**Background**

Neurosurgeons work for hours under a microscope and reposition it every few minutes with one hand. Hospitals need a complete operating microscope on a floor stand, whose arm carries the head over the patient from the side. Surgeon and assistant face each other.

**Goals**

- The freed head follows one hand and stays where it is left, also when power fails. Once held, a 25 N push anywhere on it must not move it. No single electrical fault may free it.
- Load at the microscope interface, optics included: up to 12.2 kg.
- Reach from the column's swivel axis to the objective: 1,700 mm.
- The head turns through 450°, tilts 40° to each side and inclines from −25° to +105°. Side tilt must turn the head on the spot, without swinging it aside.
- Eye spacing 55 to 72 mm, ±5 dioptres, zoom 5:1.
- Neither one failed light source nor the emergency stop may leave the field dark.

**Constraints**

- Mass: 320 kg. Base: within 800 mm square. Folded, it passes a door 1,000 mm wide and 2,000 mm high.
- Stability to IEC 60601-1: 10° in transport, 5° in use, and a push of 220 N at 1.5 m. It is wheeled over 10° ramps.
- Supply: 230 V, at most 1,600 W, through an IEC 60320 inlet. The monitor is a 24-inch one with VESA 100 holes.
- Operating theatre: draped, and wiped with disinfectant.
- 300 a year. This is a premium product: steadiness and safety come before cost.
- The maker is a medical-equipment firm with machining, sheet-metal, welding and clean assembly shops. It buys from foundries, forges, moulders, printers, spring and gear makers, and optical and electronics houses.

The designer's answer:

## What hand, head and doorway ask

Three cases size the stand: a 12.2 kg head at full reach, a 25 N push on the held head, and a 220 N push at 1.5 m, which is 330 N m about the floor. The door asks for an arm that folds beside its column.

## Choosing how the head floats

| Question | Chosen | Weighed against | Why the other loses |
|---|---|---|---|
| Balance | Counterweight on a parallelogram | Spring arm | Moving 12.2 kg out by 1.2 m shifts a 367 kg stand's centre by 40 mm; arm and suspension add to that |
| Keeping the head upright | Cranks and steel rods | Wire rope over pulleys | A 6 mm rope has about 18 mm² of steel against the rod's 330 mm², so it stretches far more |
| Side tilt | Linkage with a remote centre | Plain pivot above the head | From 377 mm up, 40° of tilt moves the head's centre 242 mm sideways |
| Holding | Brakes, shut without current | Geared servomotors | They still need brakes for a power failure, and the hand must drive the gears back |

The spring arm would be much lighter. I accept the mass for a centre of gravity that hardly moves.

## The arm

The upright is 860 mm from hub to elbow and 410 mm from hub to foot; the upper arm is 1,012 mm. Elbow tail, rear rod and counterweight arm close a parallelogram of 1,270 by 250 mm. Fully leaned, and with the head shifted back to its balance, the objective is 225 + 608 + 1,011 − 6 + 47 = 1,885 mm out.

The upper arm is a 65 × 3 mm aluminium tube. Even 40 kg at the tip gives 348 N m at the elbow socket; over 8,660 mm³ that is 40 MPa.

A levelling rod inside the upright, a crank and a tie rod keep the head upright. At 45° of lean the rod's 36 mm lever works at 25.5 mm, so 150 N m pulls 5.9 kN. The rod is cranked 13 mm to pass the main shaft. Its 22 × 15 mm section sees 18 MPa of tension plus 63 MPa of bending.

## Tilting the head on the spot

Two level bars, a yoke and a stay make the head tilt about its own centre. The price is force. The yoke and stay pins are 135 and 172 mm from the pivots, so 16 kg of head loads them with 730 N and 570 N in opposite directions. The yoke therefore hangs on paired angular-contact bearings. A 270 N gas spring balances the linkage's own weight and what sits off-centre on the head.

## Six brakes against 25 N

| Axis | Push × lever | Brake |
|---|---|---|
| Column swivel | 25 × 2.15 m = 54 N m | 72 N m |
| Upright lean | 25 × 1.75 (hub to arm's tip) = 44 | 145 |
| Arm lift | 25 × 1.01 = 25, plus up to 9 out of balance | 72 |
| Head swivel | 25 × 0.31 = 7.7 | 9 |
| Side tilt | 25 × 0.31 = 7.7 | 18 |
| Inclination | 25 × 0.31 = 7.7 | 9 |

The lift brake sits at the foot, which turns through the same angle as the elbow. The elbow's centre is taken by the crank shaft, and at the foot the brake's mass helps the balance.

Inclination has only 1.3 N m to spare, or 11 mm of offset at 12.2 kg. Two motorised slides therefore centre the head on that axis. Lifting it takes about 130 N of a drive's 260 N.

## Trimming for what hangs on the head

Steel discs in the counterweight set the upright's balance. Each is 1.26 kg, and 1.26 × 410 / 860 = 0.6 kg at the head. Three suit about 10.4 kg, six suit 12.2 kg, and the stud takes seven. A motor then slides the weight within ±38 mm to balance the arm. On a 45° slope 31 kg needs 215 N; the drive gives 800 N.

## Standing on a 464 mm square

The swivel axis is set toward the arm, so that the turning mass, about 264 kg, lies only 154 mm off it. The whole stand's centre is then 118 mm inside the castor line and 590 mm high. That gives atan(118 / 590) = 11.3° and 367 × 9.81 × 0.118 = 425 N m.

On a 10° ramp the column pulls round with 264 × 9.81 × sin 10° × 0.154 = 69 N m. The 72 N m brake has no real reserve there, so a 16 mm pin locks column to base.

## Sight and light

Each eyepiece prism swings ±18° on an 18 mm offset, for 53 to 75 mm between the eyes. Two xenon lamps sit in the column. A mirror turns to the reserve, by motor or by hand. The lamp supplies don't pass through the stop button.

## What 300 a year pays for

| Pieces | Material | Process | What it asks of the shape |
|---|---|---|---|
| Base frame, counterweight arm | Cast iron | Sand casting | Mass where it balances |
| Plinth, hub bracket, upright, elbow, tip socket, yoke | Aluminium A356 | Sand casting | 1 to 1.5° draft, 3 mm on machined faces |
| Hood | Aluminium A356 | Investment casting | 3 mm walls |
| Column frame | Steel S235 | Laser, saw, weld | Flat plates on one post |
| Column panels | Aluminium 5052-H32 | Laser, fold | 2 mm sheet |
| Base shell; front and rear covers | ABS; ABS V0 | Thermoforming | 2 to 3° draft |
| Main shafts; crank shaft and yoke pins | C45; 42CrMo4 | Turning, grinding | Seats in line |
| Upper arm; tie rod | 6061-T6; S235 | Roll bending | Straight ends |
| Tilt bars, frame, cradle, carrier | 6061-T6 | Milling | Pockets from open sides |
| Lens carriages | Brass C360 | Milling | The plate is its own nut |
| Swivel cover, prism housings, grips | PC-ABS | Injection moulding | 2.5 mm walls, 1° draft |

Brakes, bearings, castors, lamps, monitor, drives and glass are bought.

## Cables through the joints

Mains enters on the column, so no wiring crosses the swivel below it. Light guide, loom and video lead run through the hollow main shaft, upright, arm tube and head spindle. From elbow to spindle they lie loose in a liner, which spreads the head's twist over about 1.25 m. Short leads cross the balance slides in the open.

Every brake has two switches, one in each of its coil's leads: the controller's and one worked directly from the grip.

## Assembly and service

Base, swivel housing and plinth come first, then the welded frame with its electrics, and the hub bracket. Upright, counterweight arm and upper arm follow. Dowel holes are reamed through tube and sockets together. The tilting linkage and the tie rod go on next, then the aligned optics. The weight goes on last, with both arm ends supported. Lamps slide out at the rear; plates open the upright at both ends. Before the head comes off, the arm must be locked: 16 × 9.81 × 1.01 = 159 N m exceeds the lift brake. A captive M12 set screw waits behind a rubber bung in the counterweight arm. Turned in with a long key, it locks that arm to the upright at their folded angle. At 65 mm from the foot's axis it carries 159 / 0.065 = 2,450 N, which bends its core at 2,450 × 12.5 / 94 = 326 MPa; a hardened screw bears that. The upright's brake holds what remains, at most 16 × 9.81 × 0.78 = 122 N m.

## Check against the brief

- **Freed head:** to be tested. Away from the height at which the arm was trimmed, up to 9 N m / 1.01 m = 9 N is left to the hand.
- **Power failure:** met: all six brakes shut without current, and the lift brake's 72 N m far exceeds the 9 N m out of balance. **Push of 25 N:** met on the six braked axes once the head is balanced, though by only 1.3 N m at head swivel and inclination. Met by calculation at the binocular's own hinge, which a push on the eyepieces loads with 25 × 0.087 = 2.2 N m. Two friction inserts on 5 mm shafts would hold only 1.2 N m. On 9 mm shafts, at the same pressure, each holds 0.6 × (9 / 5)² = 1.9 N m when new, and 1.5 N m with a fifth worn off, so 3 N m together; how they wear is to be tested. Sideways, the push puts at least 25 × 0.018 = 0.45 N m on the O-ring that holds an eyepiece's prism housing; that ring's friction has yet to be worked out. Setting the tube takes up to 3.8 / 0.087 = 44 N, more than the 9 / 0.31 = 29 N that the inclination brake holds there, so the other hand must steady the head. **Single electrical fault:** met by the wiring. With both switches in one lead, a short in the loom beyond them could open a brake. With one in each lead, a failed switch or a single short still leaves the other lead open.
- **12.2 kg:** to be tested. Six discs move the weight about 32 of its 38 mm, which leaves little trim. The two head slides have 14 and 13 mm left at one end, so a heavy accessory far out may not balance. How far out each may sit must be worked out before release, or the slides need more travel. With no discs the balance suits 8.6 kg; lighter heads need other weights.
- **Reach:** met, 1,885 mm, or 1,871 mm with the head slide at its end. The objective is then only about 815 mm above the floor. At 1,700 mm of reach it can rise to 960 + 860 × sin 57.6° + 1,012 × sin 15.6° − 677 − 128 = 1,153 mm. Its highest position is about 1,295 mm, at 1,240 mm of reach.
- **Head swivel:** met, 540°. **Inclination:** met, −30° to +120°.
- **Side tilt:** 50° alone and 45° at some swivels, but missed near both ends of inclination. A binocular would meet the yoke at 20° to 45°, and only the brakes prevent it. Longer tilt bars must carry the yoke clear; their length has to be worked out, and they add mass, pin load and folded width. The near grip moves out with them, and must stay within 9 / 25 = 0.36 m of the head's swivel axis, or a push on it turns the head. The head's centre stays in place, but the view swings, and the surgeon must bring it back onto the field by hand.
- **Eyes:** met, 53 to 75 mm and 1,000 × 3 / 20² = 7.5 dioptres. The tubes incline only 33°; at steep head angles the surgeon uses the monitor.
- **Zoom:** 5.9:1 calculated; to be tested.
- **Light:** met by the second lamp and by supplies that the stop button doesn't cut, with a moment of dark while the mirror turns and the reserve strikes.
- **Mass:** missed, about 367 kg. Counterweight and iron base leave no cheap way down to 320 kg: can the buyer accept 47 kg more, plus what the longer bars and the counterweight for them add?
- **Base:** met, 726 mm, or 743 mm over the pedal. **Door:** to be checked with the longer bars. Without them the stand is about 885 mm wide and 1,810 mm high; they must add less than 115 mm of width.
- **Stability:** calculated at 13.7° in transport. At the worst swivel, load and castor position it is 10.0° and 382 N m, against 5° and 330 N m; to be worked out again with the longer bars, then tested.
- **Power:** met. The changer lights one lamp at a time, so 400 + 400 = 800 W of rated supplies are at work, which stay within 1,600 W down to 50% efficiency. Inlet and VESA 100: met.
- **Wiping and draping:** to be tested.
- **Cost:** not costed.

## Where the head can still meet its yoke

The model that follows doesn't have the longer bars yet. They hold up its release, as do the limits for accessories; the mass waits for the buyer's answer.

design.py (build123d, millimetres) builds the pieces and their assembly, and ends with product, the parts list, where each made piece names the folder of its shop programs. Its other words: bodies: what moves as one, the first standing still; joins: how the copies of a body hold; joints: a tree, each at 0 in the pose drawn; stops: copies that meet at the end of a range; loops: pins that close a linkage; couples: gears, screws, belts and cables; followers: pushed along until they touch; cables: drawn only; order: each copy with the way it comes from, and how far; show: about six seconds of the product at work; pushed: stays until it is moved on; slings: cloth or cord fast to two bodies; yearly: how many are made in a year; spec: the ratings, loads, sizes and flows of such a product; drives: what moves each axis; tools: tool points with their payload; tolerances: datums, sizes and fits that matter, by piece. Part 1 of 6:

FILE: design.py
"""Overhead neurosurgical microscope on a counterweighted floor stand, in its folded pose."""

import functools
import math
from dataclasses import dataclass

from build123d import *


CUT = Mode.SUBTRACT
X, Y, Z = (1, 0, 0), (0, 1, 0), (0, 0, 1)
LEFT, FRONT, DOWN = (-1, 0, 0), (0, -1, 0), (0, 0, -1)

# ---------------------------------------------------------------- main sizes
J1_AXIS = (35, -52)  # the middle of the base, from the column's datum: it lies toward the arm, so that the stand is steady at every swivel
HUB = (260, 960)  # J2, from the column's datum and the floor
LEAN = 43  # the upright leans back by this
UPPER, LOWER = 860, 410  # hub to elbow, hub to foot
TAIL = 250  # short side of the parallelogram
ARM, ARM_RISE = 1012, 3  # elbow to tip, and its angle
WEIGHT_ARM, WEIGHT_RANGE = 746, (-38, 38)
CRANK = (12, 105)  # the tie rod's pins, from the elbow and from the tip
LEVEL_R = 36  # levers of the levelling rod
ARM_Y = -320  # middle plane of upper arm and head
UPRIGHT_Y = -184  # rim of the upright
LINK_Y = -288  # rims of the elbow and of the counterweight arm
PLATE = 4  # back plates that close the hollow links
HEAD = (678, ARM_Y, 965)  # J4, J5 and J6 meet here
BAR_Z = (1342, 1447)  # pivots of the two tilt bars
YOKE_R, STAY_R = 135, 172  # pins of the yoke and of the stay, from those pivots
LEAN_RANGE, LIFT_RANGE, SWIVEL_RANGE, TILT_RANGE, INCLINE_RANGE = 45, 45, 270, 50, (-30, 120)
DRAFT = 1.5  # of sand castings
STOCK = 3  # on their machined faces
MOULD_WALL, MOULD_DRAFT = 2.5, 1
MOULD_FILLET = 1.5  # in the corners between a moulding's walls
LEAD_IN, SEAM = 0.5, 0.3
PRESS, FIRM_PRESS = 0.04, 0.06  # interference of pressed pins: in iron, steel and cast aluminium; in wrought aluminium

# ---------------------------------------------------------------- standard parts
PITCH = {2: 0.4, 2.5: 0.45, 3: 0.5, 4: 0.7, 5: 0.8, 6: 1, 8: 1.25, 10: 1.5, 12: 1.75}
CLEARANCE = {2: 2.4, 2.5: 2.9, 3: 3.4, 3.5: 3.9, 4: 4.5, 5: 5.5, 6: 6.6, 8: 9, 10: 11, 12: 13.5}
CAP_HEAD = {2: 3.8, 2.5: 4.5, 3: 5.5, 4: 7, 5: 8.5, 6: 10, 8: 13, 10: 16, 12: 18}
CAP, BUTTON, SUNK, GRUB, CONE, TAPPING = "ISO4762", "ISO7380", "ISO10642", "ISO4026", "ISO4027", "TAPPING"
BEARINGS = {  # bore, outside, width
    "6804": (20, 32, 7), "6903": (17, 30, 7), "6907": (35, 55, 10), "6008": (40, 68, 15), "6208": (40, 80, 18), "7904": (20, 37, 9), "3903": (17, 30, 10),
    "32008": (40, 68, 19), "32012": (60, 95, 23), "CRBH 258": (25, 41, 8), "CRBH 3010": (30, 55, 10), "HN1210": (12, 16, 10), "HK2012": (20, 26, 12), "HK2512": (25, 32, 12)}
BRAKES = {  # N m: flange, bolt circle, screw, flange thickness, body, body's bore, length
    9: (80, 72, 4, 3, 63, 36, 22), 18: (100, 90, 5, 3, 80, 42, 25), 72: (150, 137, 6, 5, 125, 62, 36), 145: (190, 175, 8, 6, 160, 70, 42)}
BRAKE_HUBS = {18: (29, "6x4"), 20: (23.5, "6x6"), 25: (35, "8x5"), 40: (47, "12x8")}  # by bore: nose and key
KEYS = {"6x4": (6, 4, 2.5, 14), "6x6": (6, 6, 3.5, 14), "8x5": (8, 5, 3.1, 16), "12x8": (12, 8, 5, 32)}  # DIN 6885 A, the low form on hollow shafts: width, height, depth in the shaft, length
CLINCH_D = 4.2  # hole for a self-clinching nut M3
LOCK_NUTS = {17: (1, 28, 5), 25: (1.5, 38, 7), 35: (1.5, 52, 8)}  # DIN 981 by thread: pitch, outside, height


# ---------------------------------------------------------------- places
def polar(origin, r, angle):
    return origin[0] + r * math.cos(math.radians(angle)), origin[1] + r * math.sin(math.radians(angle))


def ring(r, count, start=0, origin=(0, 0)):
    return [polar(origin, r, start + 360 * k / count) for k in range(count)]


def grid(xs, ys):
    return [(x, y) for x in xs for y in ys]


def frame(origin, z=Z, x=None):
    """A place with its z along z; unless given, its x is the product's x, or y where z lies along x."""
    return Plane(origin, x_dir=x or (Y if abs(z[0]) > 0.9 else X), z_dir=z).location


def link(point, y, angle=0, z=FRONT):
    """The place of a link that swings in the arm's plane: x along it, z across that plane."""
    along = polar((0, 0), 1, angle)
    return frame((point[0], y, point[1]), z, (along[0], 0, along[1]))


def on(place, points, z=0, flip=False):
    """Places at these points of a face at height z; flipped, their z points the other way."""
    return [place * Pos(x, y, z) * Rot(180 * flip, 0, 0) for x, y in points]


def way(place, sign=1):
    return [round(sign * v, 4) for v in Plane(place).z_dir]


def spot(place, x=0, y=0, z=0):
    return [round(v, 9) for v in (place * Pos(x, y, z)).position]


WORLD = Location()
ELBOW = polar(HUB, UPPER, 90 + LEAN)
FOOT = polar(HUB, -LOWER, 90 + LEAN)
TIP = polar(ELBOW, ARM, ARM_RISE)


# ---------------------------------------------------------------- sketches
def outline(points, radius=0):
    """A polygon; a corner (x, y, r) has a radius of its own."""
    if sum(a[0] * b[1] - a[1] * b[0] for a, b in zip(points, [*points[1:], points[0]])) < 0:
        points = points[::-1]
    with BuildSketch() as sketch:
        Polygon(*[tuple(p[:2]) for p in points], align=None)
        for p in points:
            if r := p[2] if len(p) > 2 else radius:
                fillet(sketch.vertices().sort_by_distance((*p[:2], 0))[0], r)
    return sketch.sketch


def oblong(x0, x1, y0, y1, radius=0):
    return outline([(x0, y0), (x1, y0), (x1, y1), (x0, y1)], radius)


def belt(circles, inset=0):
    """The outline of a belt round circles (x, y, r), taken counter-clockwise; a negative r is a hollow."""
    circles = [(x, y, r - inset) for x, y, r in circles]
    pairs = list(zip(circles, [*circles[1:], circles[0]]))
    angles = [math.degrees(math.atan2(b[1] - a[1], b[0] - a[0]) - math.acos((a[2] - b[2]) / math.dist(a[:2], b[:2]))) for a, b in pairs]
    edges = []
    for k, (a, b) in enumerate(pairs):
        came, goes = angles[k - 1], angles[k]
        sweep = (goes - came) % 360 if a[2] > 0 else -((came - goes) % 360)
        edges.append(Edge.make_three_point_arc(*(polar(a, a[2], came + sweep * t) for t in (0, 0.5, 1))))
        edges.append(Edge.make_line(polar(a, a[2], goes), polar(b, b[2], goes)))
    return Face(Wire(edges))


def hexagon(flats, start=0):
    return outline(ring(flats / math.sqrt(3), 6, start))


def disc(d, at=(0, 0)):
    return Face(Wire.make_circle(d / 2, Plane((*at[:2], 0))))


def slot(a, b, width):
    return belt([(*a, width / 2), (*b, width / 2)])


def arc_slot(r, start, end, width, at=(0, 0)):
    middle, half = (start + end) / 2, width / 2
    sides = [Edge.make_three_point_arc(*(polar(at, r + s, a) for a in (start, middle, end))) for s in (half, -half)]
    ends = [Edge.make_three_point_arc(polar(at, r + half, a), polar(polar(at, r, a), half, a + t), polar(at, r - half, a)) for a, t in ((start, -90), (end, 90))]
    return Face(Wire(sides + ends))


# ---------------------------------------------------------------- features
def prism(sketch, z0, z1, mode=Mode.ADD, taper=0, plane=Plane.XY):
    """Extrudes a sketch from z0 to z1 of a plane; it narrows by taper on its way."""
    for face in sketch.faces():
        if (face.normal_at().Z > 0) != (z1 > z0):
            face = Face(face.wrapped.Complemented())
        face = plane.offset(z0) * face
        solid = extrude(face, abs(z1 - z0), dir=face.normal_at(), taper=taper, mode=mode)
    return solid


def block(x0, x1, y0, y1, z0, z1, mode=Mode.ADD):
    with Locations((x0, y0, z0)):
        Box(x1 - x0, y1 - y0, z1 - z0, align=Align.MIN, mode=mode)


def revolved(profile):
    """A solid of revolution about z through corners (d, z); (d, z, c) has a chamfer c, or a radius -c."""
    corners, edges = [Vector(p[0] / 2, 0, p[1]) for p in profile], []
    breaks = []
    for k, (p, here) in enumerate(zip(profile, corners)):
        size = p[2] if len(p) > 2 else 0
        back, ahead = (corners[k - 1] - here).normalized(), (corners[(k + 1) % len(corners)] - here).normalized()
        half = math.radians(back.get_angle(ahead) / 2)
        leg = size if size >= 0 else -size / math.tan(half)
        breaks.append((here + back * leg, here + ahead * leg))
        if size > 0:
            edges.append(Edge.make_line(*breaks[-1]))
        elif size < 0:
            edges.append(Edge.make_three_point_arc(breaks[-1][0], here + (back + ahead).normalized() * (-size / math.sin(half) + size), breaks[-1][1]))
    edges += [Edge.make_line(a[1], b[0]) for a, b in zip(breaks, [*breaks[1:], breaks[0]]) if (a[1] - b[0]).length > 1e-6]
    return Solid.revolve(Face(Wire(edges)), 360, Axis.Z)


def turn(profile, places=(WORLD,), mode=Mode.ADD):
    """Revolves a profile, and adds or cuts it at each place."""
    solid = revolved(profile)
    add([solid.moved(place) for place in places], mode=mode)


def boss(points, d, z0, z1, mode=Mode.ADD, taper=0, place=WORLD):
    """Cylinders from z0 to z1 that narrow by taper on their way."""
    end = d - 2 * abs(z1 - z0) * math.tan(math.radians(taper))
    turn([(0, z0), (d, z0), (end, z1), (0, z1)], on(place, points), mode)


def bore(points, d, z0, z1, place=WORLD):
    boss(points, d, z0, z1, CUT, place=place)


def seat(points, d, mouth, floor, place=WORLD):
    """Bores that take a bearing, bush or pin, with a lead-in at the mouth."""
    inward = math.copysign(LEAD_IN, floor - mouth)
    turn([(0, mouth), (d + 2 * LEAD_IN, mouth), (d, mouth + inward), (d, floor), (0, floor)], on(place, points), CUT)


def point_of(d, angle=140):
    """Length of a drill's point."""
    return d / 2 / math.tan(math.radians(angle / 2))


def drilled(places, d, depth):
    """Blind holes that end in the drill's point, down the z of each place."""
    turn([(0, 0), (d, 0), (d, -depth), (0, -depth - point_of(d, 118))], places, CUT)


def threaded(places, m, depth, above=0):
    """Blind tapped holes, down the z of each place."""
    core, floor = round(m - PITCH[m] + 0.001, 1), depth + 3 * PITCH[m]
    turn([(0, above), (m, above), (m, -depth), (core, -depth), (core, -floor), (0, -floor - point_of(core))], places, CUT)


def level(part, z, axis=Axis.Z):
    """The edges that lie at this height."""
    k = "XYZ"[[Axis.X, Axis.Y, Axis.Z].index(axis)]
    return ShapeList(e for e in part.edges() if all(abs(getattr(e @ t, k) - z) < 1e-3 for t in (0, 0.37, 1)))


def face_off(z, side):
    """Mills away all that lies beyond the height z, on that side."""
    block(-2000, 2000, -2000, 2000, *sorted((z, z + 500 * side)), CUT)


def folded(points, thickness, radius):
    """The section of a folded sheet whose outside runs counter-clockwise through the points."""
    runs = [(Vector(*b) - Vector(*a)).normalized() for a, b in zip(points, points[1:])]
    normals = [Vector(-r.Y, r.X) for r in runs]
    mitres = [(a + b) / (1 + a.dot(b)) for a, b in zip([normals[0], *normals], [*normals, normals[-1]])]
    bent = [0 < k < len(points) - 1 for k in range(len(points))]
    inner = [(p[0] + thickness * m.X, p[1] + thickness * m.Y, radius * b) for p, m, b in zip(points, mitres, bent)]
    return outline([(*p, (radius + thickness) * b) for p, b in zip(points, bent)] + inner[::-1])


def inset_of(sketch, inset):
    face = sketch.faces()[0]
    return Face(face.outer_wire().offset_2d(-inset)) if inset else face


def keyway(key, d, z, place=WORLD):
    """The seat of a parallel key, on the +x side of a shaft of diameter d, centred at z."""
    width, _, depth, length = KEYS[key]
    run = (length - width) / 2
    prism(slot((0, z - run), (0, z + run), width - PRESS / 2), d / 2 - depth, d, CUT, plane=Plane(place * Plane.YZ.location))


def hub_keyway(key, d, z0, z1):
    width, height, depth, _ = KEYS[key]
    block(0, d / 2 + height - depth + 0.3, -width / 2, width / 2, z0, z1, CUT)


def nut_end(m, shoulder, length=None):
    """Corners of a shaft's end for a lock nut: the relief behind the thread, then the thread."""
    pitch, _, height = LOCK_NUTS[m]
    root, end = m - 1.6 * pitch, shoulder + (length or height + 1)
    return [(root, shoulder - 0.5), (root, shoulder + 1.5 * pitch), (m, shoulder + 1.5 * pitch), (m, end, 0.8 * pitch)]


def nut_thread(m, shoulder, end=None):
    """That end's thread: size, pitch, start and end."""
    pitch, _, height = LOCK_NUTS[m]
    return m, pitch, shoulder + 1.5 * pitch, end or shoulder + height + 1


@dataclass
class Screws:
    """A set of screws. Each seat is the face under a head, in the product; grip is what lies between it and the thread.
    Screws and lock nuts in the arm and the head go in with a medium thread locker."""
    name: str
    kind: str
    m: float
    length: float
    grip: float
    seats: list

    def __post_init__(self):
        SCREWS.append(self)
        self.names = [f"{self.name}-{k + 1}" for k in range(len(self.seats))]

    def within(self, place, only=slice(None)):
        return [place.inverse() * s for s in self.seats[only]]

    def clear(self, place=WORLD, sink=0, only=slice(None), beyond=0):
        """Cuts the clearance holes in the piece at place, with room for the heads sink deep."""
        d, head = CLEARANCE[self.m], math.ceil((1.9 * self.m if self.kind in (BUTTON, TAPPING) else CAP_HEAD[self.m]) + 0.5)
        if self.kind == SUNK:
            mouth = [(0, 1), (2.24 * self.m, 1), (2.24 * self.m, 0), (d, (d - 2.24 * self.m) / 2)]
        else:
            mouth = [(0, sink), (head + 0.5, sink), (head + 0.5, 0), (d, 0)] if sink else [(0, 0.5), (d, 0.5)]
        turn([*mouth, (d, -self.grip - beyond), (0, -self.grip - beyond)], self.within(place, only), CUT)

    def tap(self, place=WORLD, through=0, only=slice(None)):
        """Cuts the tapped holes in the piece at place: blind, or through a wall of that thickness."""
        mouths = [s * Pos(0, 0, -self.grip) for s in self.within(place, only)]
        if self.kind == TAPPING:
            turn([(0, 0.5), (0.75 * self.m, 0.5), (0.75 * self.m, self.grip - self.length - 2), (0, self.grip - self.length - 2)], mouths, CUT)
        elif through:
            turn([(0, 0.5), (self.m, 0.5), (self.m, -through), (0, -through)], mouths, CUT)
        else:
            threaded(mouths, self.m, self.length - self.grip + 2 * PITCH[self.m], 0.5)

    def clinch(self):
        """Cuts the holes for self-clinching nuts in a panel."""
        turn([(0, 0.5 - self.grip), (CLINCH_D, 0.5 - self.grip), (CLINCH_D, -self.grip - 3), (0, -self.grip - 3)], self.seats, CUT)

    def threads(self, place, depth, only=slice(None)):
        """The tapped holes of a bought unit at place, for the list of pieces."""
        return [{"male": False, "d": self.m, "pitch": PITCH[self.m], "from": spot(s, z=-self.grip), "to": spot(s, z=-self.grip - depth)} for s in self.within(place, only)]

    def copies(self):
        return [s * make_screw(self.kind, self.m, self.length) for s in self.seats]

    def steps(self, only=slice(None)):
        """Steps of the order of assembly, one for each way that the screws point."""
        ways = {}
        for name, s in zip(self.names[only], self.seats[only]):
            ways.setdefault(tuple(way(s)), []).append(name)
        return [{"put": names, "from": list(w), "travel": self.length + 2} for w, names in ways.items()]


SCREWS = []


# ================================================================ standard parts
@functools.cache
def make_screw(kind, m, length):
    point = {TAPPING: 0.8 * m, CONE: 0.38 * m}.get(kind)
    shank = [(0, -length), ((0.24 if kind == CONE else 0.2) * m, -length), (m, point - length)] if point else [(0, -length), (m, -length, 0.1 * m)]
    head, top = {
        CAP: ([(m, 0), (CAP_HEAD.get(m), 0), (CAP_HEAD.get(m), m, 0.1 * m)], m),
        BUTTON: ([(m, 0), (1.9 * m, 0), (1.9 * m, 0.1 * m), (1.55 * m, 0.35 * m), (0.8 * m, 0.55 * m)], 0.55 * m),
        TAPPING: ([(m, 0), (1.9 * m, 0), (1.9 * m, 0.48 * m), (1.25 * m, 0.83 * m)], 0.83 * m),
        SUNK: ([(m, -0.62 * m), (2.24 * m, 0)], 0),
        GRUB: ([(m, 0)], 0), CONE: ([(m, 0)], 0)}[kind]
    with BuildPart() as screw:
        turn([*shank, *head, (0, top)])
        prism(outline(ring({CAP: 0.46, GRUB: 0.28, CONE: 0.28}.get(kind, 0.35) * m, 6)), top, top - 0.45 * m, CUT)
    return screw.part


def housing(name):
    """The bore for a bearing's outer ring, N7."""
    return round(BEARINGS[name][1] - PRESS / 2, 2)


def pinned(d):
    """The reamed hole for a hardened dowel pin."""
    return round(d - PRESS / 2, 2)


def race(name):
    """Outside diameter of a bearing's inner ring."""
    d, outside, _ = BEARINGS[name]
    return round(d + 0.32 * (outside - d), 1)


@functools.cache
def make_inner_ring(name):
    d, _, width = BEARINGS[name]
    with BuildPart() as inner:
        turn([(d, 0, 0.3), (race(name), 0), (race(name), width), (d, width, 0.3)])
    return inner.part


@functools.cache
def make_outer_ring(name):
    _, d, width = BEARINGS[name]
    with BuildPart() as outer:
        turn([(race(name) + 0.5, 0), (d, 0, 0.3), (d, width, 0.3), (race(name) + 0.5, width)])
    return outer.part


@functools.cache
def make_needle_cup(name):
    """The drawn cup of a needle bearing; its lips keep the needles in."""
    d, outside, width = BEARINGS[name]
    with BuildPart() as cup:
        turn([(d + 0.6, 0), (outside, 0, 0.3), (outside, width, 0.3), (d + 0.6, width), (d + 0.6, width - 0.8), (outside - 1, width - 0.8), (outside - 1, 0.8), (d + 0.6, 0.8)])
    return cup.part


@functools.cache
def make_needles(name):
    d, outside, width = BEARINGS[name]
    return Pos(0, 0, 0.9) * make_ring(d, outside - 1.1, width - 1.8)


def spacer(bearing, length):
    """A sleeve between the inner rings of two bearings: the nut's force goes through it, and not through the balls."""
    d, outside = BEARINGS[bearing][0], math.floor(2 * race(bearing)) / 2
    with BuildPart() as sleeve:
        turn([(d + 0.1, 0), (outside, 0, 0.2), (outside, length, 0.2), (d + 0.1, length)])
    return sleeve.part


@functools.cache
def make_brake_magnet(size):
    """Magnet body and coil of a permanent-magnet brake; its flange stands on z = 0."""
    flange, circle, m, thickness, body, hollow, length = BRAKES[size]
    with BuildPart() as magnet:
        turn([(hollow, 0), (flange, 0, 0.5), (flange, thickness), (body, thickness), (body, 0.75 * length), (hollow, 0.75 * length)])
        bore(ring(circle / 2, 4, 45), CLEARANCE[m], 0, thickness)
    return magnet.part


@functools.cache
def make_brake_armature(size, shaft):
    """Armature, spring plate and keyed hub; the hub's nose bears on a bearing's inner ring."""
    body, hollow, length = BRAKES[size][4:]
    nose, key = BRAKE_HUBS[shaft]
    with BuildPart() as armature:
        turn([(shaft, 0, 0.3), (nose, 0), (nose, 2), (hollow - 3, 2), (hollow - 3, 0.75 * length), (body, 0.75 * length),
              (body, 0.9 * length), (0.7 * body, 0.9 * length), (0.7 * body, length), (shaft, length, 0.3)])
        hub_keyway(key, shaft, 0, length)
    return armature.part


def brake_screws(name, size, place, length):
    _, circle, m, thickness = BRAKES[size][:4]
    return Screws(name, CAP, m, length, thickness, on(place, ring(circle / 2, 4, 45), thickness))


@functools.cache
def make_key(size):
    width, height, _, length = KEYS[size]
    with BuildPart() as key:
        prism(slot((0, (width - length) / 2), (0, (length - width) / 2), width), 0, height, plane=Plane.YZ)
    return key.part


def key_at(place, key, d, z):
    return place * Pos(d / 2 - KEYS[key][2], 0, z)


@functools.cache
def make_lock_nut(m):
    _, outside, height = LOCK_NUTS[m]
    with BuildPart() as nut:
        turn([(m, 0), (outside - 4, 0), (outside, 1.5), (outside, height), (m, height)])
        with PolarLocations(outside / 2, 4):
            Box(4, 4, 2 * height + 2, mode=CUT)
    return nut.part


@functools.cache
def make_ring(d, outside, height):
    """A plain washer or wrapped bush, standing on z = 0."""
    with BuildPart() as washer:
        turn([(d, 0), (outside, 0), (outside, height), (d, height)])
    return washer.part


def make_e_clip(groove, outside, thickness):
    """DIN 6799, open toward +x."""
    with BuildPart() as clip:
        add(make_ring(groove, outside, thickness))
        block(0, outside, -0.42 * groove, 0.42 * groove, 0, thickness, CUT)
    return clip.part


def make_clinch_nut():
    with BuildPart() as nut:
        turn([(3, -0.9), (CLINCH_D, -0.9), (CLINCH_D, 0), (6.3, 0), (6.3, 1.5), (3, 1.5)])
    return nut.part


def make_nut(m, flats, height, collar=0):
    """A hexagon nut; a prevailing-torque nut has a collar."""
    with BuildPart() as nut:
        prism(hexagon(flats), 0, height)
        if collar:
            turn([(0, height), (0.94 * flats, height), (0.8 * flats, height + collar), (0, height + collar)])
        bore([(0, 0)], m, 0, height + collar)
    return nut.part


@functools.cache
def make_dowel(d, length):
    with BuildPart() as dowel:
        turn([(0, 0), (d, 0, 0.1 * d), (d, length, 0.1 * d), (0, length)])
    return dowel.part


def make_tapped_dowel(d, length, m, depth):
    with BuildPart() as dowel:
        add(make_dowel(d, length))
        threaded([Pos(0, 0, length)], m, depth)
    return dowel.part


# ================================================================ base and J1
LOBE, LOBE_R = 345, 119  # centre of a lobe along the diagonal, and its radius
NOTCH, NOTCH_R = 243, 34  # floor of the notch between two lobes
BASE_Z, FLOOR_Z, RIM_Z, RIM = 20, 42, 52, 16  # underside and top of the iron plate, and its rim
CASTOR, WELL_D, WELL_Z, TOWER_Z = 232, 136, 110, 126
CASTOR_PLATE, CASTOR_PLATE_THICK, CASTOR_PILOT, CASTOR_HOLES = 122, 12, 84, ring(54, 3, 90)  # a castor is unscrewed from below, through its well
BALL_D, TRAIL = 84, 6
SHELL_Z, SHELL_WALL, SHELL_DRAFT = 236, 3, 2
SPINDLE_Z, SPINDLE_GRIP = 96, 56  # shoulder of the spindle, and its length in the iron
J1_LOW, J1_TOP, CUP_Z, NECK_D = 108, 287, 365, 130  # lower bearing, brake seat and rim of the swivel housing
LOCK_SHAFT, LOCK_AF = (212, 182), 11  # hexagon through the two lockable castors
PEDAL_THROW, HUB_HALF, HUB_FOOT, HUB_NOSE = 15, 24, 13, 16  # the hub's tail and nose are the pedal's stops
BUNG_D, BUNG_Y = 8, 345  # a rod M5 through this hole shifts the lock shaft out of either castor
TRANSPORT_LOCK, TRANSPORT_D, TRANSPORT_TRAVEL = (100, 75), 16, 25  # a pin through the plinth locks J1 to the base in the folded pose

CASTORS = ring(CASTOR * math.sqrt(2), 4, -45)
AT_BASE = Pos(*J1_AXIS, 0)
AT_CASTORS = on(AT_BASE, CASTORS)
AT_FORKS = [place * Rot(0, 0, a) for place, a in zip(AT_CASTORS, (0, 20, 60, 10))]
AT_BALLS = [place * Pos(TRAIL, 0, BALL_D / 2) for place in AT_FORKS]
AT_SPINDLE = AT_BASE * Pos(0, 0, SPINDLE_Z)
AT_J1_BRAKE = AT_BASE * Pos(0, 0, J1_TOP)
AT_PEDAL = AT_BASE * Pos(LOCK_SHAFT[0], 0, LOCK_SHAFT[1])
PILLARS = ring(140, 4, 45)

CASTOR_SCREWS = Screws("Castor screw", CAP, 8, 25, CASTOR_PLATE_THICK, [s for place in AT_CASTORS for s in on(place, CASTOR_HOLES, WELL_Z - CASTOR_PLATE_THICK, True)])
SHELL_SCREWS = Screws("Shell screw", BUTTON, 5, 12, SHELL_WALL, on(AT_BASE, PILLARS, SHELL_Z))
PEDAL_SCREWS = Screws("Pedal screw", CAP, 5, 16, 8, [AT_PEDAL * frame((24, y, 9), X) for y in (-14, 14)])
PEDAL_GRUB = Screws("Pedal set screw", GRUB, 6, 10, 0, [AT_PEDAL * frame((LOCK_AF / 2 + 10, 0, 0), X)])
J1_BRAKE_SCREWS = brake_screws("Column brake screw", 72, AT_J1_BRAKE, 16)


def lobes(inset=0, notch_inset=0):
    circles = []
    for a in range(0, 360, 90):
        circles += [(*polar((0, 0), NOTCH + NOTCH_R - notch_inset, a), -NOTCH_R), (*polar((0, 0), LOBE, a + 45), LOBE_R - inset)]
    return belt(circles)


@functools.cache
def base_skin():
    """The iron plate is the closed underside and the ballast; towers hold the castors."""
    with BuildPart() as skin:
        prism(lobes(), FLOOR_Z, BASE_Z, taper=DRAFT)
        fillet(level(skin, BASE_Z), 6)
        prism(lobes(), FLOOR_Z, RIM_Z, taper=DRAFT)
        prism(inset_of(lobes(), RIM), RIM_Z, FLOOR_Z, CUT, 5)
        boss(CASTORS, WELL_D + 20, FLOOR_Z, TOWER_Z + STOCK, taper=DRAFT)
        boss([(0, 0)], 124, FLOOR_Z, SPINDLE_Z + STOCK, taper=DRAFT)
        boss(PILLARS, 30, FLOOR_Z, SHELL_Z - SHELL_WALL + STOCK, taper=DRAFT)
        boss([TRANSPORT_LOCK], 44, FLOOR_Z, SHELL_Z - SHELL_WALL + STOCK, taper=DRAFT)
        prism(oblong(LOCK_SHAFT[0] - 40, LOCK_SHAFT[0] + 19, -42, 42, 8), FLOOR_Z, LOCK_SHAFT[1] + 17, taper=DRAFT)  # carries the lock shaft
        boss([(0, 0)], 44, SPINDLE_Z + STOCK, FLOOR_Z + 1, CUT, DRAFT)
    return skin.part


def castor_well():
    return revolved([(0, BASE_Z - 15), (WELL_D + 3, BASE_Z - 15), (WELL_D + 6, BASE_Z), (WELL_D, BASE_Z + 3), (WELL_D - 5, WELL_Z - STOCK, -6), (0, WELL_Z - STOCK)])


def make_base_frame():
    (x, z), gap = LOCK_SHAFT, HUB_HALF + 0.3
    with BuildPart() as base:
        add(base_skin())
        add([Pos(*p) * castor_well() for p in CASTORS], mode=CUT)
        bore(CASTORS, CASTOR_PLATE + 2, WELL_Z - 10, WELL_Z)
        bore(CASTORS, WELL_D + 24, TOWER_Z, TOWER_Z + 10)
        bore([(0, 0)], 128, SPINDLE_Z, SPINDLE_Z + 10)
        face_off(SHELL_Z - SHELL_WALL, 1)
        seat([(0, 0)], 60, SPINDLE_Z, SPINDLE_Z - SPINDLE_GRIP - 2)
        bore(CASTORS, CASTOR_PILOT, WELL_Z - 1, TOWER_Z)
        block(x - 50, x + 30, -gap, gap, z - HUB_FOOT, SHELL_Z, CUT)
        prism(oblong(x - 16, x + 40, -gap, gap, 10.5), z - math.hypot(HUB_FOOT, HUB_NOSE) * math.sin(math.atan2(HUB_FOOT, HUB_NOSE) + math.radians(PEDAL_THROW)), z, CUT)
        bore([LOCK_SHAFT], 13, -50, 50, Plane.XZ.location)
        drilled(on(WORLD, [TRANSPORT_LOCK], SHELL_Z - SHELL_WALL), TRANSPORT_D + 0.5, TRANSPORT_TRAVEL)
        CASTOR_SCREWS.tap(AT_BASE, TOWER_Z - WELL_Z)
        SHELL_SCREWS.tap(AT_BASE)
    return base.part


@functools.cache
def shell_body(inset=0):
    """The skin of the base: four lobes under a shallow dome."""
    with BuildPart() as skin:
        prism(inset_of(lobes(7, 0), inset), RIM_Z + SEAM - inset, SHELL_Z + 5, taper=SHELL_DRAFT)  # draft
        turn([(0, 0), (1000, 0), (1000, SHELL_Z - 68 - inset), (420, SHELL_Z - inset, -(300 - inset)), (0, SHELL_Z - inset)], mode=Mode.INTERSECT)
        fillet([e for e in skin.edges() if min((e @ t).Z for t in (0, 0.5, 1)) > 150 and math.hypot((e @ 0.5).X, (e @ 0.5).Y) > 225 and on_wall(skin, e)], 9 - inset)
    return skin.part


def on_wall(part, edge):
    """True for an edge between an upright wall and the roof."""
    return any(abs(f.normal_at(edge @ 0.5).Z) < 0.2 for f in part.faces() if any(edge.is_same(e) for e in f.edges()))


def make_base_shell():
    with BuildPart() as shell:
        add(shell_body())
        add(shell_body(SHELL_WALL), mode=CUT)
        bore([(0, 0)], NECK_D + 6, SHELL_Z - 10, SHELL_Z)
        prism(oblong(NOTCH - 22, NOTCH + 40, -28, 28, 9), LOCK_SHAFT[1] - 22, SHELL_Z, CUT)
        bore([TRANSPORT_LOCK], TRANSPORT_D + 4, SHELL_Z - 10, SHELL_Z)
        bore([LOCK_SHAFT], BUNG_D, -BUNG_Y - 20, 20 - BUNG_Y, Plane.XZ.location)
        SHELL_SCREWS.clear(AT_BASE)
    return shell.part


def make_castor_stem():
    """Plate and stem of a ball castor; a hexagon through the stem's cam locks it."""
    with BuildPart() as stem:
        turn([(0, WELL_Z - CASTOR_PLATE_THICK), (CASTOR_PLATE, WELL_Z - CASTOR_PLATE_THICK), (CASTOR_PLATE, WELL_Z), (CASTOR_PILOT - 0.5, WELL_Z), (CASTOR_PILOT - 0.5, WELL_Z + 5, 1), (59, WELL_Z + 5),
              (59, LOCK_SHAFT[1] + 12, 2), (0, LOCK_SHAFT[1] + 12)])
        bore(CASTOR_HOLES, CLEARANCE[CASTOR_SCREWS.m], WELL_Z - CASTOR_PLATE_THICK, WELL_Z)
        bore([(LOCK_SHAFT[0] - CASTOR, LOCK_SHAFT[1])], 12.8, -30, 30, Plane.XZ.location)
    return stem.part


def make_castor_fork():
    with BuildPart() as fork:
        boss([(0, 0)], 92, WELL_Z - 22, WELL_Z - CASTOR_PLATE_THICK - 0.1)
        for y in (-42, 36):
            prism(belt([(TRAIL, BALL_D / 2, 13), (0, WELL_Z - 34, 21)]), y, y + 6, plane=Plane.XZ)
        bore([(TRAIL, BALL_D / 2)], 10, -42, 42, Plane.XZ.location)
    return fork.part


def make_castor_ball():
    with BuildPart() as ball:
        Sphere(BALL_D / 2)
        Box(BALL_D, 70, BALL_D, mode=Mode.INTERSECT)
        Cylinder(4.95, 84, rotation=(90, 0, 0))
    return ball.part


def make_lock_shaft():
    with BuildPart() as shaft:
        prism(hexagon(LOCK_AF, 30), -CASTOR - 20, CASTOR + 20, plane=Plane.XZ)
        threaded([frame((0, CASTOR + 20, 0), Y)], 5, 10)
    return shaft.part


def make_pedal_hub():
    with BuildPart() as hub:
        prism(outline([(-38, -HUB_FOOT), (HUB_NOSE, -HUB_FOOT), (HUB_NOSE, 16), (-13, 16), (-38, 0)]), -HUB_HALF, HUB_HALF, plane=Plane.XZ)
        prism(hexagon(LOCK_AF + 0.1, 30), -HUB_HALF, HUB_HALF, CUT, plane=Plane.XZ)
        PEDAL_SCREWS.tap(AT_PEDAL)
        bore([(0, 0)], PEDAL_GRUB.m, 0, 16, Plane.YZ.location)
    return hub.part


def make_pedal():
    with BuildPart() as pedal:
        prism(outline([(16, -24), (58, -24, 8), (92, -62, 16), (168, -62, 20), (168, 62, 20), (92, 62, 16), (58, 24, 8), (16, 24)]), -8, 2)
        block(16, 24, -24, 24, 2, 16)
        PEDAL_SCREWS.clear(AT_PEDAL)
    return pedal.part


def make_spindle():
    low, top = J1_LOW - SPINDLE_Z, J1_TOP - SPINDLE_Z
    end = top + BRAKES[72][6]
    with BuildPart() as spindle:
        turn([(0, -SPINDLE_GRIP), (60 + 2 * PRESS, -SPINDLE_GRIP, 1), (60 + 2 * PRESS, 0), (70, 0), (70, low), (60 + PRESS / 2, low), (60 + PRESS / 2, low + 25), (56, low + 30),
              (56, top - 34), (40 + PRESS / 4, top - 26), (40 + PRESS / 4, end - 0.5, 0.5), *nut_end(35, end), (0, end + 9)])
        keyway("12x8", 40, top + 18)
    return spindle.part


def make_swivel_housing():
    low, top = housing("32012"), housing("32008")
    with BuildPart() as neck:
        turn([(low, J1_LOW, 0.5), (NECK_D, J1_LOW, 1), (NECK_D, SHELL_Z + 8), (200, J1_TOP - 16), (200, CUP_Z, 0.5), (160, CUP_Z, 0.5), (160, J1_TOP),
              (top, J1_TOP, 0.5), (top, J1_TOP - 19), (62, J1_TOP - 19), (62, J1_TOP - 40), (86, J1_TOP - 60), (86, J1_LOW + 23), (low, J1_LOW + 23)])
        J1_BRAKE_SCREWS.tap(AT_BASE)
        PLINTH_SCREWS.tap(AT_BASE)
    return neck.part


# ================================================================ column
PLINTH_Z, PLINTH_TOP = 315, 395
PLINTH_PLAN = (-405, 160, -165, 235)
PLINTH_WEB = 120  # it joins the boss of the swivel housing to the front wall
PLINTH_TOP_WALL, PLINTH_WEIGHT, PLINTH_WEIGHT_SIZE = 14, (-140, 176), (480, 80, 60)  # it offsets the arm, which hangs before the column
TRANSPORT_BOSS_Z, TRANSPORT_RING_Z = PLINTH_Z + 5, PLINTH_TOP - 15  # the foot of the pin's guide, and its O-ring
TRANSPORT_GUIDE = tuple(spot(AT_BASE, *TRANSPORT_LOCK)[:2])
TRANSPORT_CLIP_SIZE = (15, 29, 1.5)  # DIN 6799: groove, outside, thickness; the pin bends at this groove, so it is shallow
LOWER_REAR = 215
LOWER_PLAN = [(-289, 199), (-289, -150), (12, -150), (70, 40), (70, LOWER_REAR)]
CASE_Z, CASE_TOP, CASE_LEFT, CASE_RIGHT = 615, 1050, -300, 82
CASE_SLOPE = [(-195, CASE_TOP), (CASE_LEFT, 920)]
CASE_FRONT, CASE_SEAMS, CASE_REAR = -170, (-132, 215), 316
SKIN, SKIN_BEND, CASE_BEND, COVER_WALL, COVER_DRAFT = 2, 8, 10, 3, 3
SPLIT_X = -60  # the two side panels meet here
POST, POST_SIZE, POST_WALL = (-75, -40), (100, 120), 4
POST_BOSSES = grid([POST[0] - 68], (POST[1] - 40, POST[1] + 40))  # under the plinth's top, for two of the post's screws
FOOT_PLATE, DECK, HEAD_PLATE = 12, 4, 8
DECK_Z, HEAD_Z = CASE_Z + SKIN, CASE_TOP - SKIN - HEAD_PLATE
PAD_Y, PAD = POST[1] - POST_SIZE[1] / 2, 20
TAB_Y, LUG_Z, LUG = 203, 900, 15
LEGS = [(-277, 203), (58, 203)]
HANDLE_X, HANDLE_Y, HANDLE_Z, HANDLE_D, HANDLE_POST_D = (-268, 50), -108, 1152, 32, 42
HANDLE_HOLE = HANDLE_D + 0.4  # the bar goes in with its powder coat on
HANDLE_CROWN, POST_BORE = 24, 20  # above the bar; the long post is bored for its screw
MONITOR, MONITOR_SIZE = (-20, -70, 1402), (586, 52, 310)
HOOK, HOOK_ARM, HOOK_D, HOOK_BEND = (20, 312, 848), (138, 36), 18, 18
CHANGER, CHANGER_SIZE, CHANGER_FRONT = (-136, 40), (256, 147.5, 129), 32  # a duct with two bays, behind the box for mirror, attenuator and shutter
LAMPS, LAMP_SIZE, LAMP_Z = (-62.5, 62.5), (116, 90, 116), 64  # the lamps slide out to the rear
CHANGER_EARS = grid((-136, 136), (55, 115))
CHANGEOVER, CHANGEOVER_D = (26, CHANGER_SIZE[2] + 14), 8  # the mirror's shaft comes out at the back, for a knob
LAMP_SUPPLIES, LAMP_SUPPLY_SIZE = [(-245, 20), (-170, 20)], (66, 190, 130)
POWER_SUPPLY, POWER_SUPPLY_SIZE = (16, 50), (50, 190, 110)
BOARD, BOARD_SIZE, BOARD_LIFT = (-72, 122), (110, 160), 8
BOARD_HOLES = grid((-49, 49), (-74, 74))
BOARD_PLUGS = {"supply": (-40, 60), "panel": (-40, 30), "lamp 1": (-40, 8), "lamp 2": (-40, -10), "J1": (-40, -30), "changer": (-40, -56), "gauges": (0, -68),
               **dict(zip(("J2", "foot", "J4", "trunk"), grid([40], range(30, -61, -30))))}
VENT = 7  # width of the slots for air
DECK_CABLES, J1_CABLE, MONITOR_CABLE = (-165, 165), polar(J1_AXIS, 71, 90), (-30, 60)
EARTH, BONDS = (-235, 158), grid(range(-254, -189, 16), [198])  # the incoming earth has a screw of its own, and so has each cover's bond
FRONT_BLOCKS, REAR_BLOCKS = [(-148, 775), (-148, 1005)], [(-160, 980), (-10, 980)]
RAISED_PANEL, FRONT_NOTCH = (-102, 62, 730, 1002), 155

AT_TRANSPORT_PIN = Pos(*TRANSPORT_GUIDE, 0)
AT_PLINTH_WEIGHT = Pos(*PLINTH_WEIGHT, PLINTH_TOP - PLINTH_TOP_WALL - PLINTH_WEIGHT_SIZE[2] / 2)
AT_POST = Pos(*POST, PLINTH_TOP + FOOT_PLATE)
AT_LEGS = [Pos(x, y, PLINTH_TOP) * Rot(0, 0, a) for (x, y), a in zip(LEGS, (0, -90))]
AT_CHANGER = Pos(*CHANGER, PLINTH_TOP)
AT_CHANGEOVER = frame((CHANGER[0] + CHANGEOVER[0], LOWER_REAR, PLINTH_TOP + CHANGEOVER[1]), Y)
AT_LAMPS = [AT_CHANGER * frame((x, CHANGER_FRONT, LAMP_Z), Y) for x in LAMPS]
AT_LAMP_SUPPLIES = on(WORLD, LAMP_SUPPLIES, DECK_Z + DECK)
AT_POWER_SUPPLY = Pos(*POWER_SUPPLY, DECK_Z + DECK)
AT_BOARD = Pos(*BOARD, DECK_Z + DECK + BOARD_LIFT)
AT_FANS = [frame((CHANGER[0] + x, LOWER_REAR - SKIN, PLINTH_TOP + LAMP_Z), FRONT) for x in LAMPS]
AT_PANEL = frame((CASE_LEFT, 60, 840), LEFT)
AT_STOP = frame((CASE_LEFT, 180, 860), LEFT)
AT_INLET = frame((CASE_LEFT, 165, 690), LEFT)
SLANT = (Vector(*LOWER_PLAN[3]) - Vector(*LOWER_PLAN[2])).normalized()
AT_DOOR = frame(Vector(*LOWER_PLAN[2], 492) + SLANT * 128, (SLANT.Y, -SLANT.X, 0), SLANT)
EARTH_STUDS = {"Left panel-1": frame((CASE_LEFT, 115, 670), X), "Right panel-1": frame((CASE_RIGHT, 175, 680), LEFT), "Lower cover-1": frame((LOWER_PLAN[0][0], 100, 575), X),
               "Lower back-1": frame((-200, LOWER_REAR, 575), FRONT), "Door-1": AT_DOOR * Pos(0, 40, SKIN) * Rot(180, 0, 0)}  # one in each metal cover, flush and painted over
AT_MONITOR = frame(MONITOR, FRONT)
AT_FRONT_BLOCKS = [frame((x, PAD_Y - PAD, z), FRONT) for x, z in FRONT_BLOCKS]
AT_REAR_BLOCKS = [frame((x, TAB_Y, z), Y) for x, z in REAR_BLOCKS]
AT_HANDLE_POSTS = [Pos(HANDLE_X[0], HANDLE_Y, LUG_Z), Pos(HANDLE_X[1], HANDLE_Y, CASE_TOP) * Rot(0, 0, 180)]
AT_HANDLE_BAR = frame((HANDLE_X[1] - 2, HANDLE_Y, HANDLE_Z), LEFT)
FACING = frame((0, 0, 0), FRONT)  # x and z of the product are its x and y

PLINTH_SCREWS = Screws("Plinth screw", CAP, 8, 35, 21, on(AT_BASE, ring(90, 8, 22.5), CUP_Z + 21))
PLINTH_WEIGHT_SCREWS = Screws("Plinth weight screw", SUNK, 8, 25, PLINTH_TOP_WALL, on(WORLD, grid((-260, -120, 20), [165]), PLINTH_TOP))
POST_SCREWS = Screws("Post screw", CAP, 10, 25, FOOT_PLATE, on(AT_POST, grid((-68, 68), (-40, 40))))
CHANGER_SCREWS = Screws("Changer screw", CAP, 5, 10, 3, on(AT_CHANGER, CHANGER_EARS, 3))
LAMP_SCREWS = Screws("Lamp screw", CAP, 5, 100, LAMP_SIZE[1], [s for place in AT_LAMPS for s in on(place, [(-48, 0), (48, 0)], LAMP_SIZE[1])])
SUPPLY_SCREWS = Screws("Supply screw", CAP, 4, 8, 3, [s for place in (*AT_LAMP_SUPPLIES, AT_POWER_SUPPLY) for s in on(place, [(0, -103), (0, 103)], 3)])
BOARD_SCREWS = Screws("Board screw", CAP, 3, 14, 1.6 + BOARD_LIFT, on(AT_BOARD, BOARD_HOLES, 1.6))
EARTH_SCREWS = Screws("Earth screw", CAP, 4, 6, 1, on(WORLD, [EARTH, *BONDS], DECK_Z + DECK + 1))
LEDGE_SCREWS = Screws("Ledge screw", BUTTON, 4, 6, SKIN, on(WORLD, [(60, 70), (60, 170), (-276, -100), (-276, 170)], CASE_Z, True))
TOP_SCREWS = Screws("Top screw", BUTTON, 4, 10, SKIN, on(WORLD, [(50, -40), (50, 180), (-170, -100), (-170, 180)], CASE_TOP))

LOWER_COVER_SCREWS = Screws("Lower cover screw", BUTTON, 4, 10, SKIN, [AT_LEGS[k] * frame((-12 * (1 - k), 12 * (2 * k - 1), z), (k - 1, k, 0)) for k in (0, 1) for z in (30 + 15 * k, 175 + 15 * k)])
LOWER_BACK_SCREWS = Screws("Lower back screw", BUTTON, 4, 10, SKIN, [AT_LEGS[k] * frame((-12 * k, 12 * (1 - 2 * k), z), (-k, 1 - k, 0)) for k in (0, 1) for z in (45 - 15 * k, 190 - 15 * k)])
FAN_SCREWS = Screws("Fan screw", BUTTON, 4, 10, SKIN, [s for place in AT_FANS for s in on(place, grid((-52.5, 52.5), (-52.5, 52.5)), -SKIN, True)])
DOOR_SCREWS = Screws("Door screw", SUNK, 3, 6, SKIN, on(AT_DOOR, [(36, -68), (36, 68)], SKIN))
FRONT_COVER_SCREWS = Screws("Front cover screw", CAP, 5, 35, PAD, [place * Pos(0, 0, -PAD) * Rot(180, 0, 0) for place in AT_FRONT_BLOCKS])
REAR_COVER_SCREWS = Screws("Rear cover screw", BUTTON, 5, 12, COVER_WALL, [place * Pos(0, 0, CASE_REAR - TAB_Y) for place in AT_REAR_BLOCKS])
HOOK_SCREW = Screws("Hook screw", CAP, 8, 16, DECK, [frame((HOOK[0], TAB_Y - DECK, HOOK[2]), FRONT)])
HANDLE_SCREW = Screws("Handle screw", CAP, 10, 30, SKIN + HEAD_PLATE, on(AT_HANDLE_POSTS[1], [(0, 0)], -SKIN - HEAD_PLATE, True))
LONG_POST_SCREW = Screws("Long post screw", CAP, 12, 220, 220 - LUG, on(AT_HANDLE_POSTS[0], [(0, 0)], 220 - LUG))
BAR_SCREW = Screws("Handle bar screw", GRUB, 6, 5, 0, [frame((HANDLE_X[0], HANDLE_Y + HANDLE_D / 2 + 5, HANDLE_Z), Y)])
STAND_SCREWS = Screws("Monitor stand screw", CAP, 6, 18, 8 + SKIN, on(WORLD, grid((MONITOR[0] - 22, MONITOR[0] + 22), (-30, 0)), CASE_TOP + 8))
VESA_SCREWS = Screws("Monitor screw", BUTTON, 4, 16, 8, on(AT_MONITOR, grid((-50, 50), (-50, 50)), 8))  # VESA 100
PANEL_SCREWS = Screws("Control panel screw", BUTTON, 3, 8, SKIN, on(AT_PANEL, grid((-84, 84), (-50, 50))))
INLET_SCREWS = Screws("Inlet screw", BUTTON, 3, 8, 3, on(AT_INLET, [(-21, 0), (21, 0)], 3))


@functools.cache
def plinth_skin():
    with BuildPart() as skin:
        prism(oblong(*PLINTH_PLAN, 24), PLINTH_Z, PLINTH_TOP + STOCK, taper=DRAFT)
        fillet(level(skin, PLINTH_TOP + STOCK), 10)
    return skin.part


@functools.cache
def plinth_room():
    ceiling = PLINTH_TOP - PLINTH_TOP_WALL
    with BuildPart() as room:
        prism(inset_of(oblong(*PLINTH_PLAN, 24), 8), PLINTH_Z - 1, ceiling, taper=DRAFT)
        fillet(level(room, ceiling), 6)
        boss([J1_AXIS], 214, ceiling + 1, CUP_Z - STOCK, CUT, DRAFT)
        prism(slot(J1_AXIS, (J1_AXIS[0], PLINTH_PLAN[2]), PLINTH_WEB), ceiling + 1, CUP_Z - STOCK, CUT, DRAFT)
        boss(POST_BOSSES, 32, ceiling + 1, CUP_Z + 3, CUT, DRAFT)
        prism(slot(TRANSPORT_GUIDE, (PLINTH_PLAN[1], TRANSPORT_GUIDE[1]), 42), ceiling + 1, TRANSPORT_BOSS_Z, CUT, DRAFT)
    return room.part


def make_plinth():
    """The turntable that carries the column."""
    with BuildPart() as plinth:
        add(plinth_skin())
        add(plinth_room(), mode=CUT)
        face_off(PLINTH_TOP, 1)
        bore([J1_AXIS], 200.2, CUP_Z - 10, CUP_Z)
        bore([J1_CABLE], 11, CUP_Z, PLINTH_TOP)
        seat([TRANSPORT_GUIDE], TRANSPORT_D, PLINTH_TOP, PLINTH_Z)
        PLINTH_SCREWS.clear(sink=10)
        PLINTH_WEIGHT_SCREWS.clear()
        POST_SCREWS.tap()
        CHANGER_SCREWS.tap()
    return plinth.part


def make_transport_pin():
    """Drawn up, as in use; an O-ring keeps it up or down, and a clip keeps it in. Down, it keeps the column from swinging round on a ramp."""
    d, tip, head = TRANSPORT_D - 0.05, SHELL_Z + 5, PLINTH_TOP + TRANSPORT_TRAVEL
    root, flank = TRANSPORT_CLIP_SIZE[0], TRANSPORT_BOSS_Z - TRANSPORT_CLIP_SIZE[2] - 0.1
    grooves = [(d, flank), (root, flank), (root, TRANSPORT_BOSS_Z), (d, TRANSPORT_BOSS_Z),
               (d, TRANSPORT_RING_Z - 1.4), (12.6, TRANSPORT_RING_Z - 1.4), (12.6, TRANSPORT_RING_Z + 1.4), (d, TRANSPORT_RING_Z + 1.4)]
    with BuildPart() as pin:
        turn([(0, tip), (d, tip, 2), *grooves, (d, head), (20, head), (20, head + 8), (28, head + 12), (28, head + 18, -2), (0, head + 18)])
    return pin.part


def make_plinth_weight():
    with BuildPart() as weight:
        Box(*PLINTH_WEIGHT_SIZE)
        PLINTH_WEIGHT_SCREWS.tap(AT_PLINTH_WEIGHT)
    return weight.part


def post_section(grow=0):
    w, h = (size / 2 + grow for size in POST_SIZE)
    return oblong(-w, w, -h, h, 10 + grow)


def make_post():
    with BuildPart() as post:
        prism(post_section(), 0, HEAD_Z - PLINTH_TOP - FOOT_PLATE)
        prism(post_section(-POST_WALL), 0, HEAD_Z, CUT)
    return post.part


def make_post_foot():
    with BuildPart() as foot:
        prism(oblong(-85, 85, -76, 76, 12), -FOOT_PLATE, 0)
        bore([(0, 0)], 60, -FOOT_PLATE, 0)
        POST_SCREWS.clear(AT_POST)
    return foot.part


def make_post_pad():
    with BuildPart() as pad:
        prism(outline([(-162, 735), (-10, 735), (-10, 1025), (-162, 1025), (-162, 985), (-130, 985), (-130, 795), (-162, 795)], 10), -PAD_Y, PAD - PAD_Y)
        for z in (827, 932):  # windows for the inner welds
            prism(oblong(-115, -35, z - 30, z + 30, 15), -PAD_Y, PAD - PAD_Y, CUT)
        BRACKET_SCREWS.tap(FACING, PAD)
        FRONT_COVER_SCREWS.clear(FACING)
    return pad.part


def make_head_plate():
    with BuildPart() as plate:
        prism(oblong(-186, 70, CASE_SEAMS[0] + 3, TAB_Y, 8), HEAD_Z, HEAD_Z + HEAD_PLATE)
        prism(oblong(-155, 35, 35, 180, 20), HEAD_Z, CASE_TOP, CUT)
        TOP_SCREWS.tap(through=HEAD_PLATE)
        STAND_SCREWS.tap(through=HEAD_PLATE)
        HANDLE_SCREW.clear()
    return plate.part


def make_deck():
    with BuildPart() as deck:
        prism(oblong(CASE_LEFT + 12, CASE_RIGHT - 12, CASE_SEAMS[0] + 3, LOWER_REAR - SKIN, 3), DECK_Z, DECK_Z + DECK)
        prism(Pos(*POST) * post_section(0.1), DECK_Z, DECK_Z + DECK, CUT)
        bore([DECK_CABLES], 44, DECK_Z, DECK_Z + DECK)
        for y in range(66, 179, 16):  # the supplies' air goes down to the fans
            prism(slot((BOARD[0] - 36, y), (BOARD[0] + 36, y), VENT), DECK_Z, DECK_Z + DECK, CUT)
        bore([spot(s)[:2] for s in POST_SCREWS.seats], 18, DECK_Z, DECK_Z + DECK)
        for screws in (SUPPLY_SCREWS, BOARD_SCREWS, LEDGE_SCREWS, EARTH_SCREWS):
            screws.tap(through=DECK)
    return deck.part


def make_deck_leg():
    with BuildPart() as leg:
        block(-10, 10, -20, 10, 0, DECK_Z - PLINTH_TOP)
        for screws in (LOWER_COVER_SCREWS, LOWER_BACK_SCREWS):
            screws.tap(AT_LEGS[0], only=slice(2))
    return leg.part


def make_rear_tab():
    with BuildPart() as tab:
        prism(outline([(-184, HEAD_Z, 0), (-184, 960), (-10, 960), (-2, 828), (42, 828), (42, HEAD_Z, 0)], 8), -TAB_Y, DECK - TAB_Y)
        HOOK_SCREW.clear(FACING)
    return tab.part


def make_handle_lug():
    x = POST[0] - POST_SIZE[0] / 2
    with BuildPart() as lug:
        prism(outline([(x, -88), (x, -10), (HANDLE_X[0] - 22, -88, 15), (HANDLE_X[0] - 22, -128, 15), (-200, -128, 15), (-175, -88, 15)]), LUG_Z - LUG, LUG_Z)
        LONG_POST_SCREW.tap(through=LUG)
    return lug.part


def earth_hole(host, place=WORLD):
    bore([(0, 0)], 4, -1, SKIN + 1, place.inverse() * EARTH_STUDS[host])


def make_lower_cover():
    with BuildPart() as cover:
        prism(folded(LOWER_PLAN, SKIN, SKIN_BEND), PLINTH_TOP, CASE_Z - 0.5)
        prism(oblong(-34, 28, -62, 62, 8), -5, 1, CUT, plane=Plane(AT_DOOR))
        for z in range(440, 580, 16):  # air inlet
            prism(slot((-120, z), (40, z), VENT), CASE_LEFT, CASE_LEFT + 16, CUT, plane=Plane.YZ)
        LOWER_COVER_SCREWS.clear()
        DOOR_SCREWS.clinch()
        earth_hole("Lower cover-1")
    return cover.part


def make_lower_back():
    x0, y = LOWER_PLAN[0][0], LOWER_REAR
    with BuildPart() as back:
        prism(oblong(x0 + SKIN + SEAM, LOWER_PLAN[-1][0] - SKIN - SEAM, PLINTH_TOP, CASE_Z - 0.5, 1), -y, SKIN - y)
        for k in range(-4, 5):  # air outlet
            half = round(math.sqrt(54 ** 2 - (12 * k) ** 2))
            for place in AT_FANS:
                prism(slot((-half, 12 * k), (half, 12 * k), VENT), -SKIN, 0, CUT, plane=Plane(FACING.inverse() * place))
        bore([(0, 0)], CHANGEOVER_D + 3, -SKIN, 0, FACING.inverse() * AT_CHANGEOVER)
        earth_hole("Lower back-1", FACING)
        LOWER_BACK_SCREWS.clear(FACING)
        FAN_SCREWS.clear(FACING)
    return back.part


def make_door():
    with BuildPart() as door:
        prism(oblong(-46, 46, -78, 78, 12), 0, SKIN)
        DOOR_SCREWS.clear(AT_DOOR)
        earth_hole("Door-1", AT_DOOR)
    return door.part


def case_outline(inset=0):
    return inset_of(outline([(CASE_LEFT, CASE_Z), (CASE_RIGHT, CASE_Z), (CASE_RIGHT, CASE_TOP), *CASE_SLOPE], SKIN + CASE_BEND), inset)


@functools.cache
def front_cover_body(inset=0):
    front = -CASE_FRONT - inset
    with BuildPart() as body:
        prism(case_outline(inset), SEAM - CASE_SEAMS[0] - inset, front, taper=COVER_DRAFT)
        fillet(level(body, front), 9 - inset)
        prism(inset_of(oblong(*RAISED_PANEL, 10), 0.75 * inset), front - 1, front + 4, taper=30)
        fillet(level(body, front + 4), 4 - inset)
    return body.part


def make_front_cover():
    with BuildPart() as cover:
        add(front_cover_body())
        add(front_cover_body(COVER_WALL), mode=CUT)
        prism(oblong(CASE_RIGHT - 20, CASE_RIGHT + 20, *BRACKET_NOTCH, 5), 0, FRONT_NOTCH, CUT)
    return cover.part


@functools.cache
def rear_cover_body(inset=0):
    """The back of the case swells toward its top."""
    rim = CASE_SEAMS[1]
    with BuildPart() as body:
        prism(case_outline(inset), inset - rim - SEAM, -CASE_REAR - 5, taper=COVER_DRAFT)
        prism(inset_of(outline([(100, 530), (rim - 4, 530), (CASE_REAR, 930, 60), (CASE_REAR, 1120), (100, 1120)]), inset), -400, 200, Mode.INTERSECT, plane=Plane(FACING.inverse() * Plane.YZ.location))
        fillet([e for e in body.edges() if max((e @ t).Z for t in (0, 1)) < -rim - 5 and on_wall(body, e) and abs((e % 0.5).Z) < 0.7], 6 - inset)
    return body.part


def make_rear_cover():
    with BuildPart() as cover:
        add(rear_cover_body())
        add(rear_cover_body(COVER_WALL), mode=CUT)
        bore([(HOOK[0], HOOK[2])], HOOK_D + 2, -CASE_REAR, -CASE_SEAMS[1])
        REAR_COVER_SCREWS.clear(FACING, beyond=0.5)
    return cover.part


def make_front_cover_block():
    length = PAD_Y - PAD - CASE_FRONT - COVER_WALL
    with BuildPart() as post:
        turn([(0, 0), (22, 0, 0.5), (22, length, 0.5), (0, length)])
        FRONT_COVER_SCREWS.tap(AT_FRONT_BLOCKS[0], only=slice(1))
    return post.part


def make_rear_cover_post():
    length = CASE_REAR - COVER_WALL - TAB_Y
    with BuildPart() as post:
        turn([(0, 0), (16, 0, 0.5), (16, length, 0.5), (0, length)])
        REAR_COVER_SCREWS.tap(AT_REAR_BLOCKS[0], only=slice(1))
    return post.part


def make_right_panel():
    front, rear = CASE_SEAMS
    with BuildPart() as panel:
        prism(folded([(-5, CASE_Z), (CASE_RIGHT, CASE_Z), (CASE_RIGHT, CASE_TOP), (SPLIT_X + SEAM, CASE_TOP)], SKIN, CASE_BEND), -rear, -front, plane=Plane.XZ)
        prism(outline([(-6, front - 1), (8, front - 1), (48, 20), (48, 190), (69, 190), (69, rear + 1), (-6, rear + 1)]), CASE_Z - 1, CASE_Z + 4, CUT)
        prism(oblong(front - 10, PAD_Y - PAD + 6, *BRACKET_NOTCH, 4), CASE_RIGHT - 5, CASE_RIGHT + 1, CUT, plane=Plane.YZ)
        bore([BRACKET_CABLES], 30, CASE_RIGHT - 5, CASE_RIGHT + 1, Plane.YZ.location)
        for screws in (LEDGE_SCREWS, TOP_SCREWS):
            screws.clear(only=slice(2))
        bore([MONITOR_CABLE], 10, CASE_TOP - SKIN, CASE_TOP)
        STAND_SCREWS.clear()
        HANDLE_SCREW.clear(beyond=1)
        earth_hole("Right panel-1")
    return panel.part
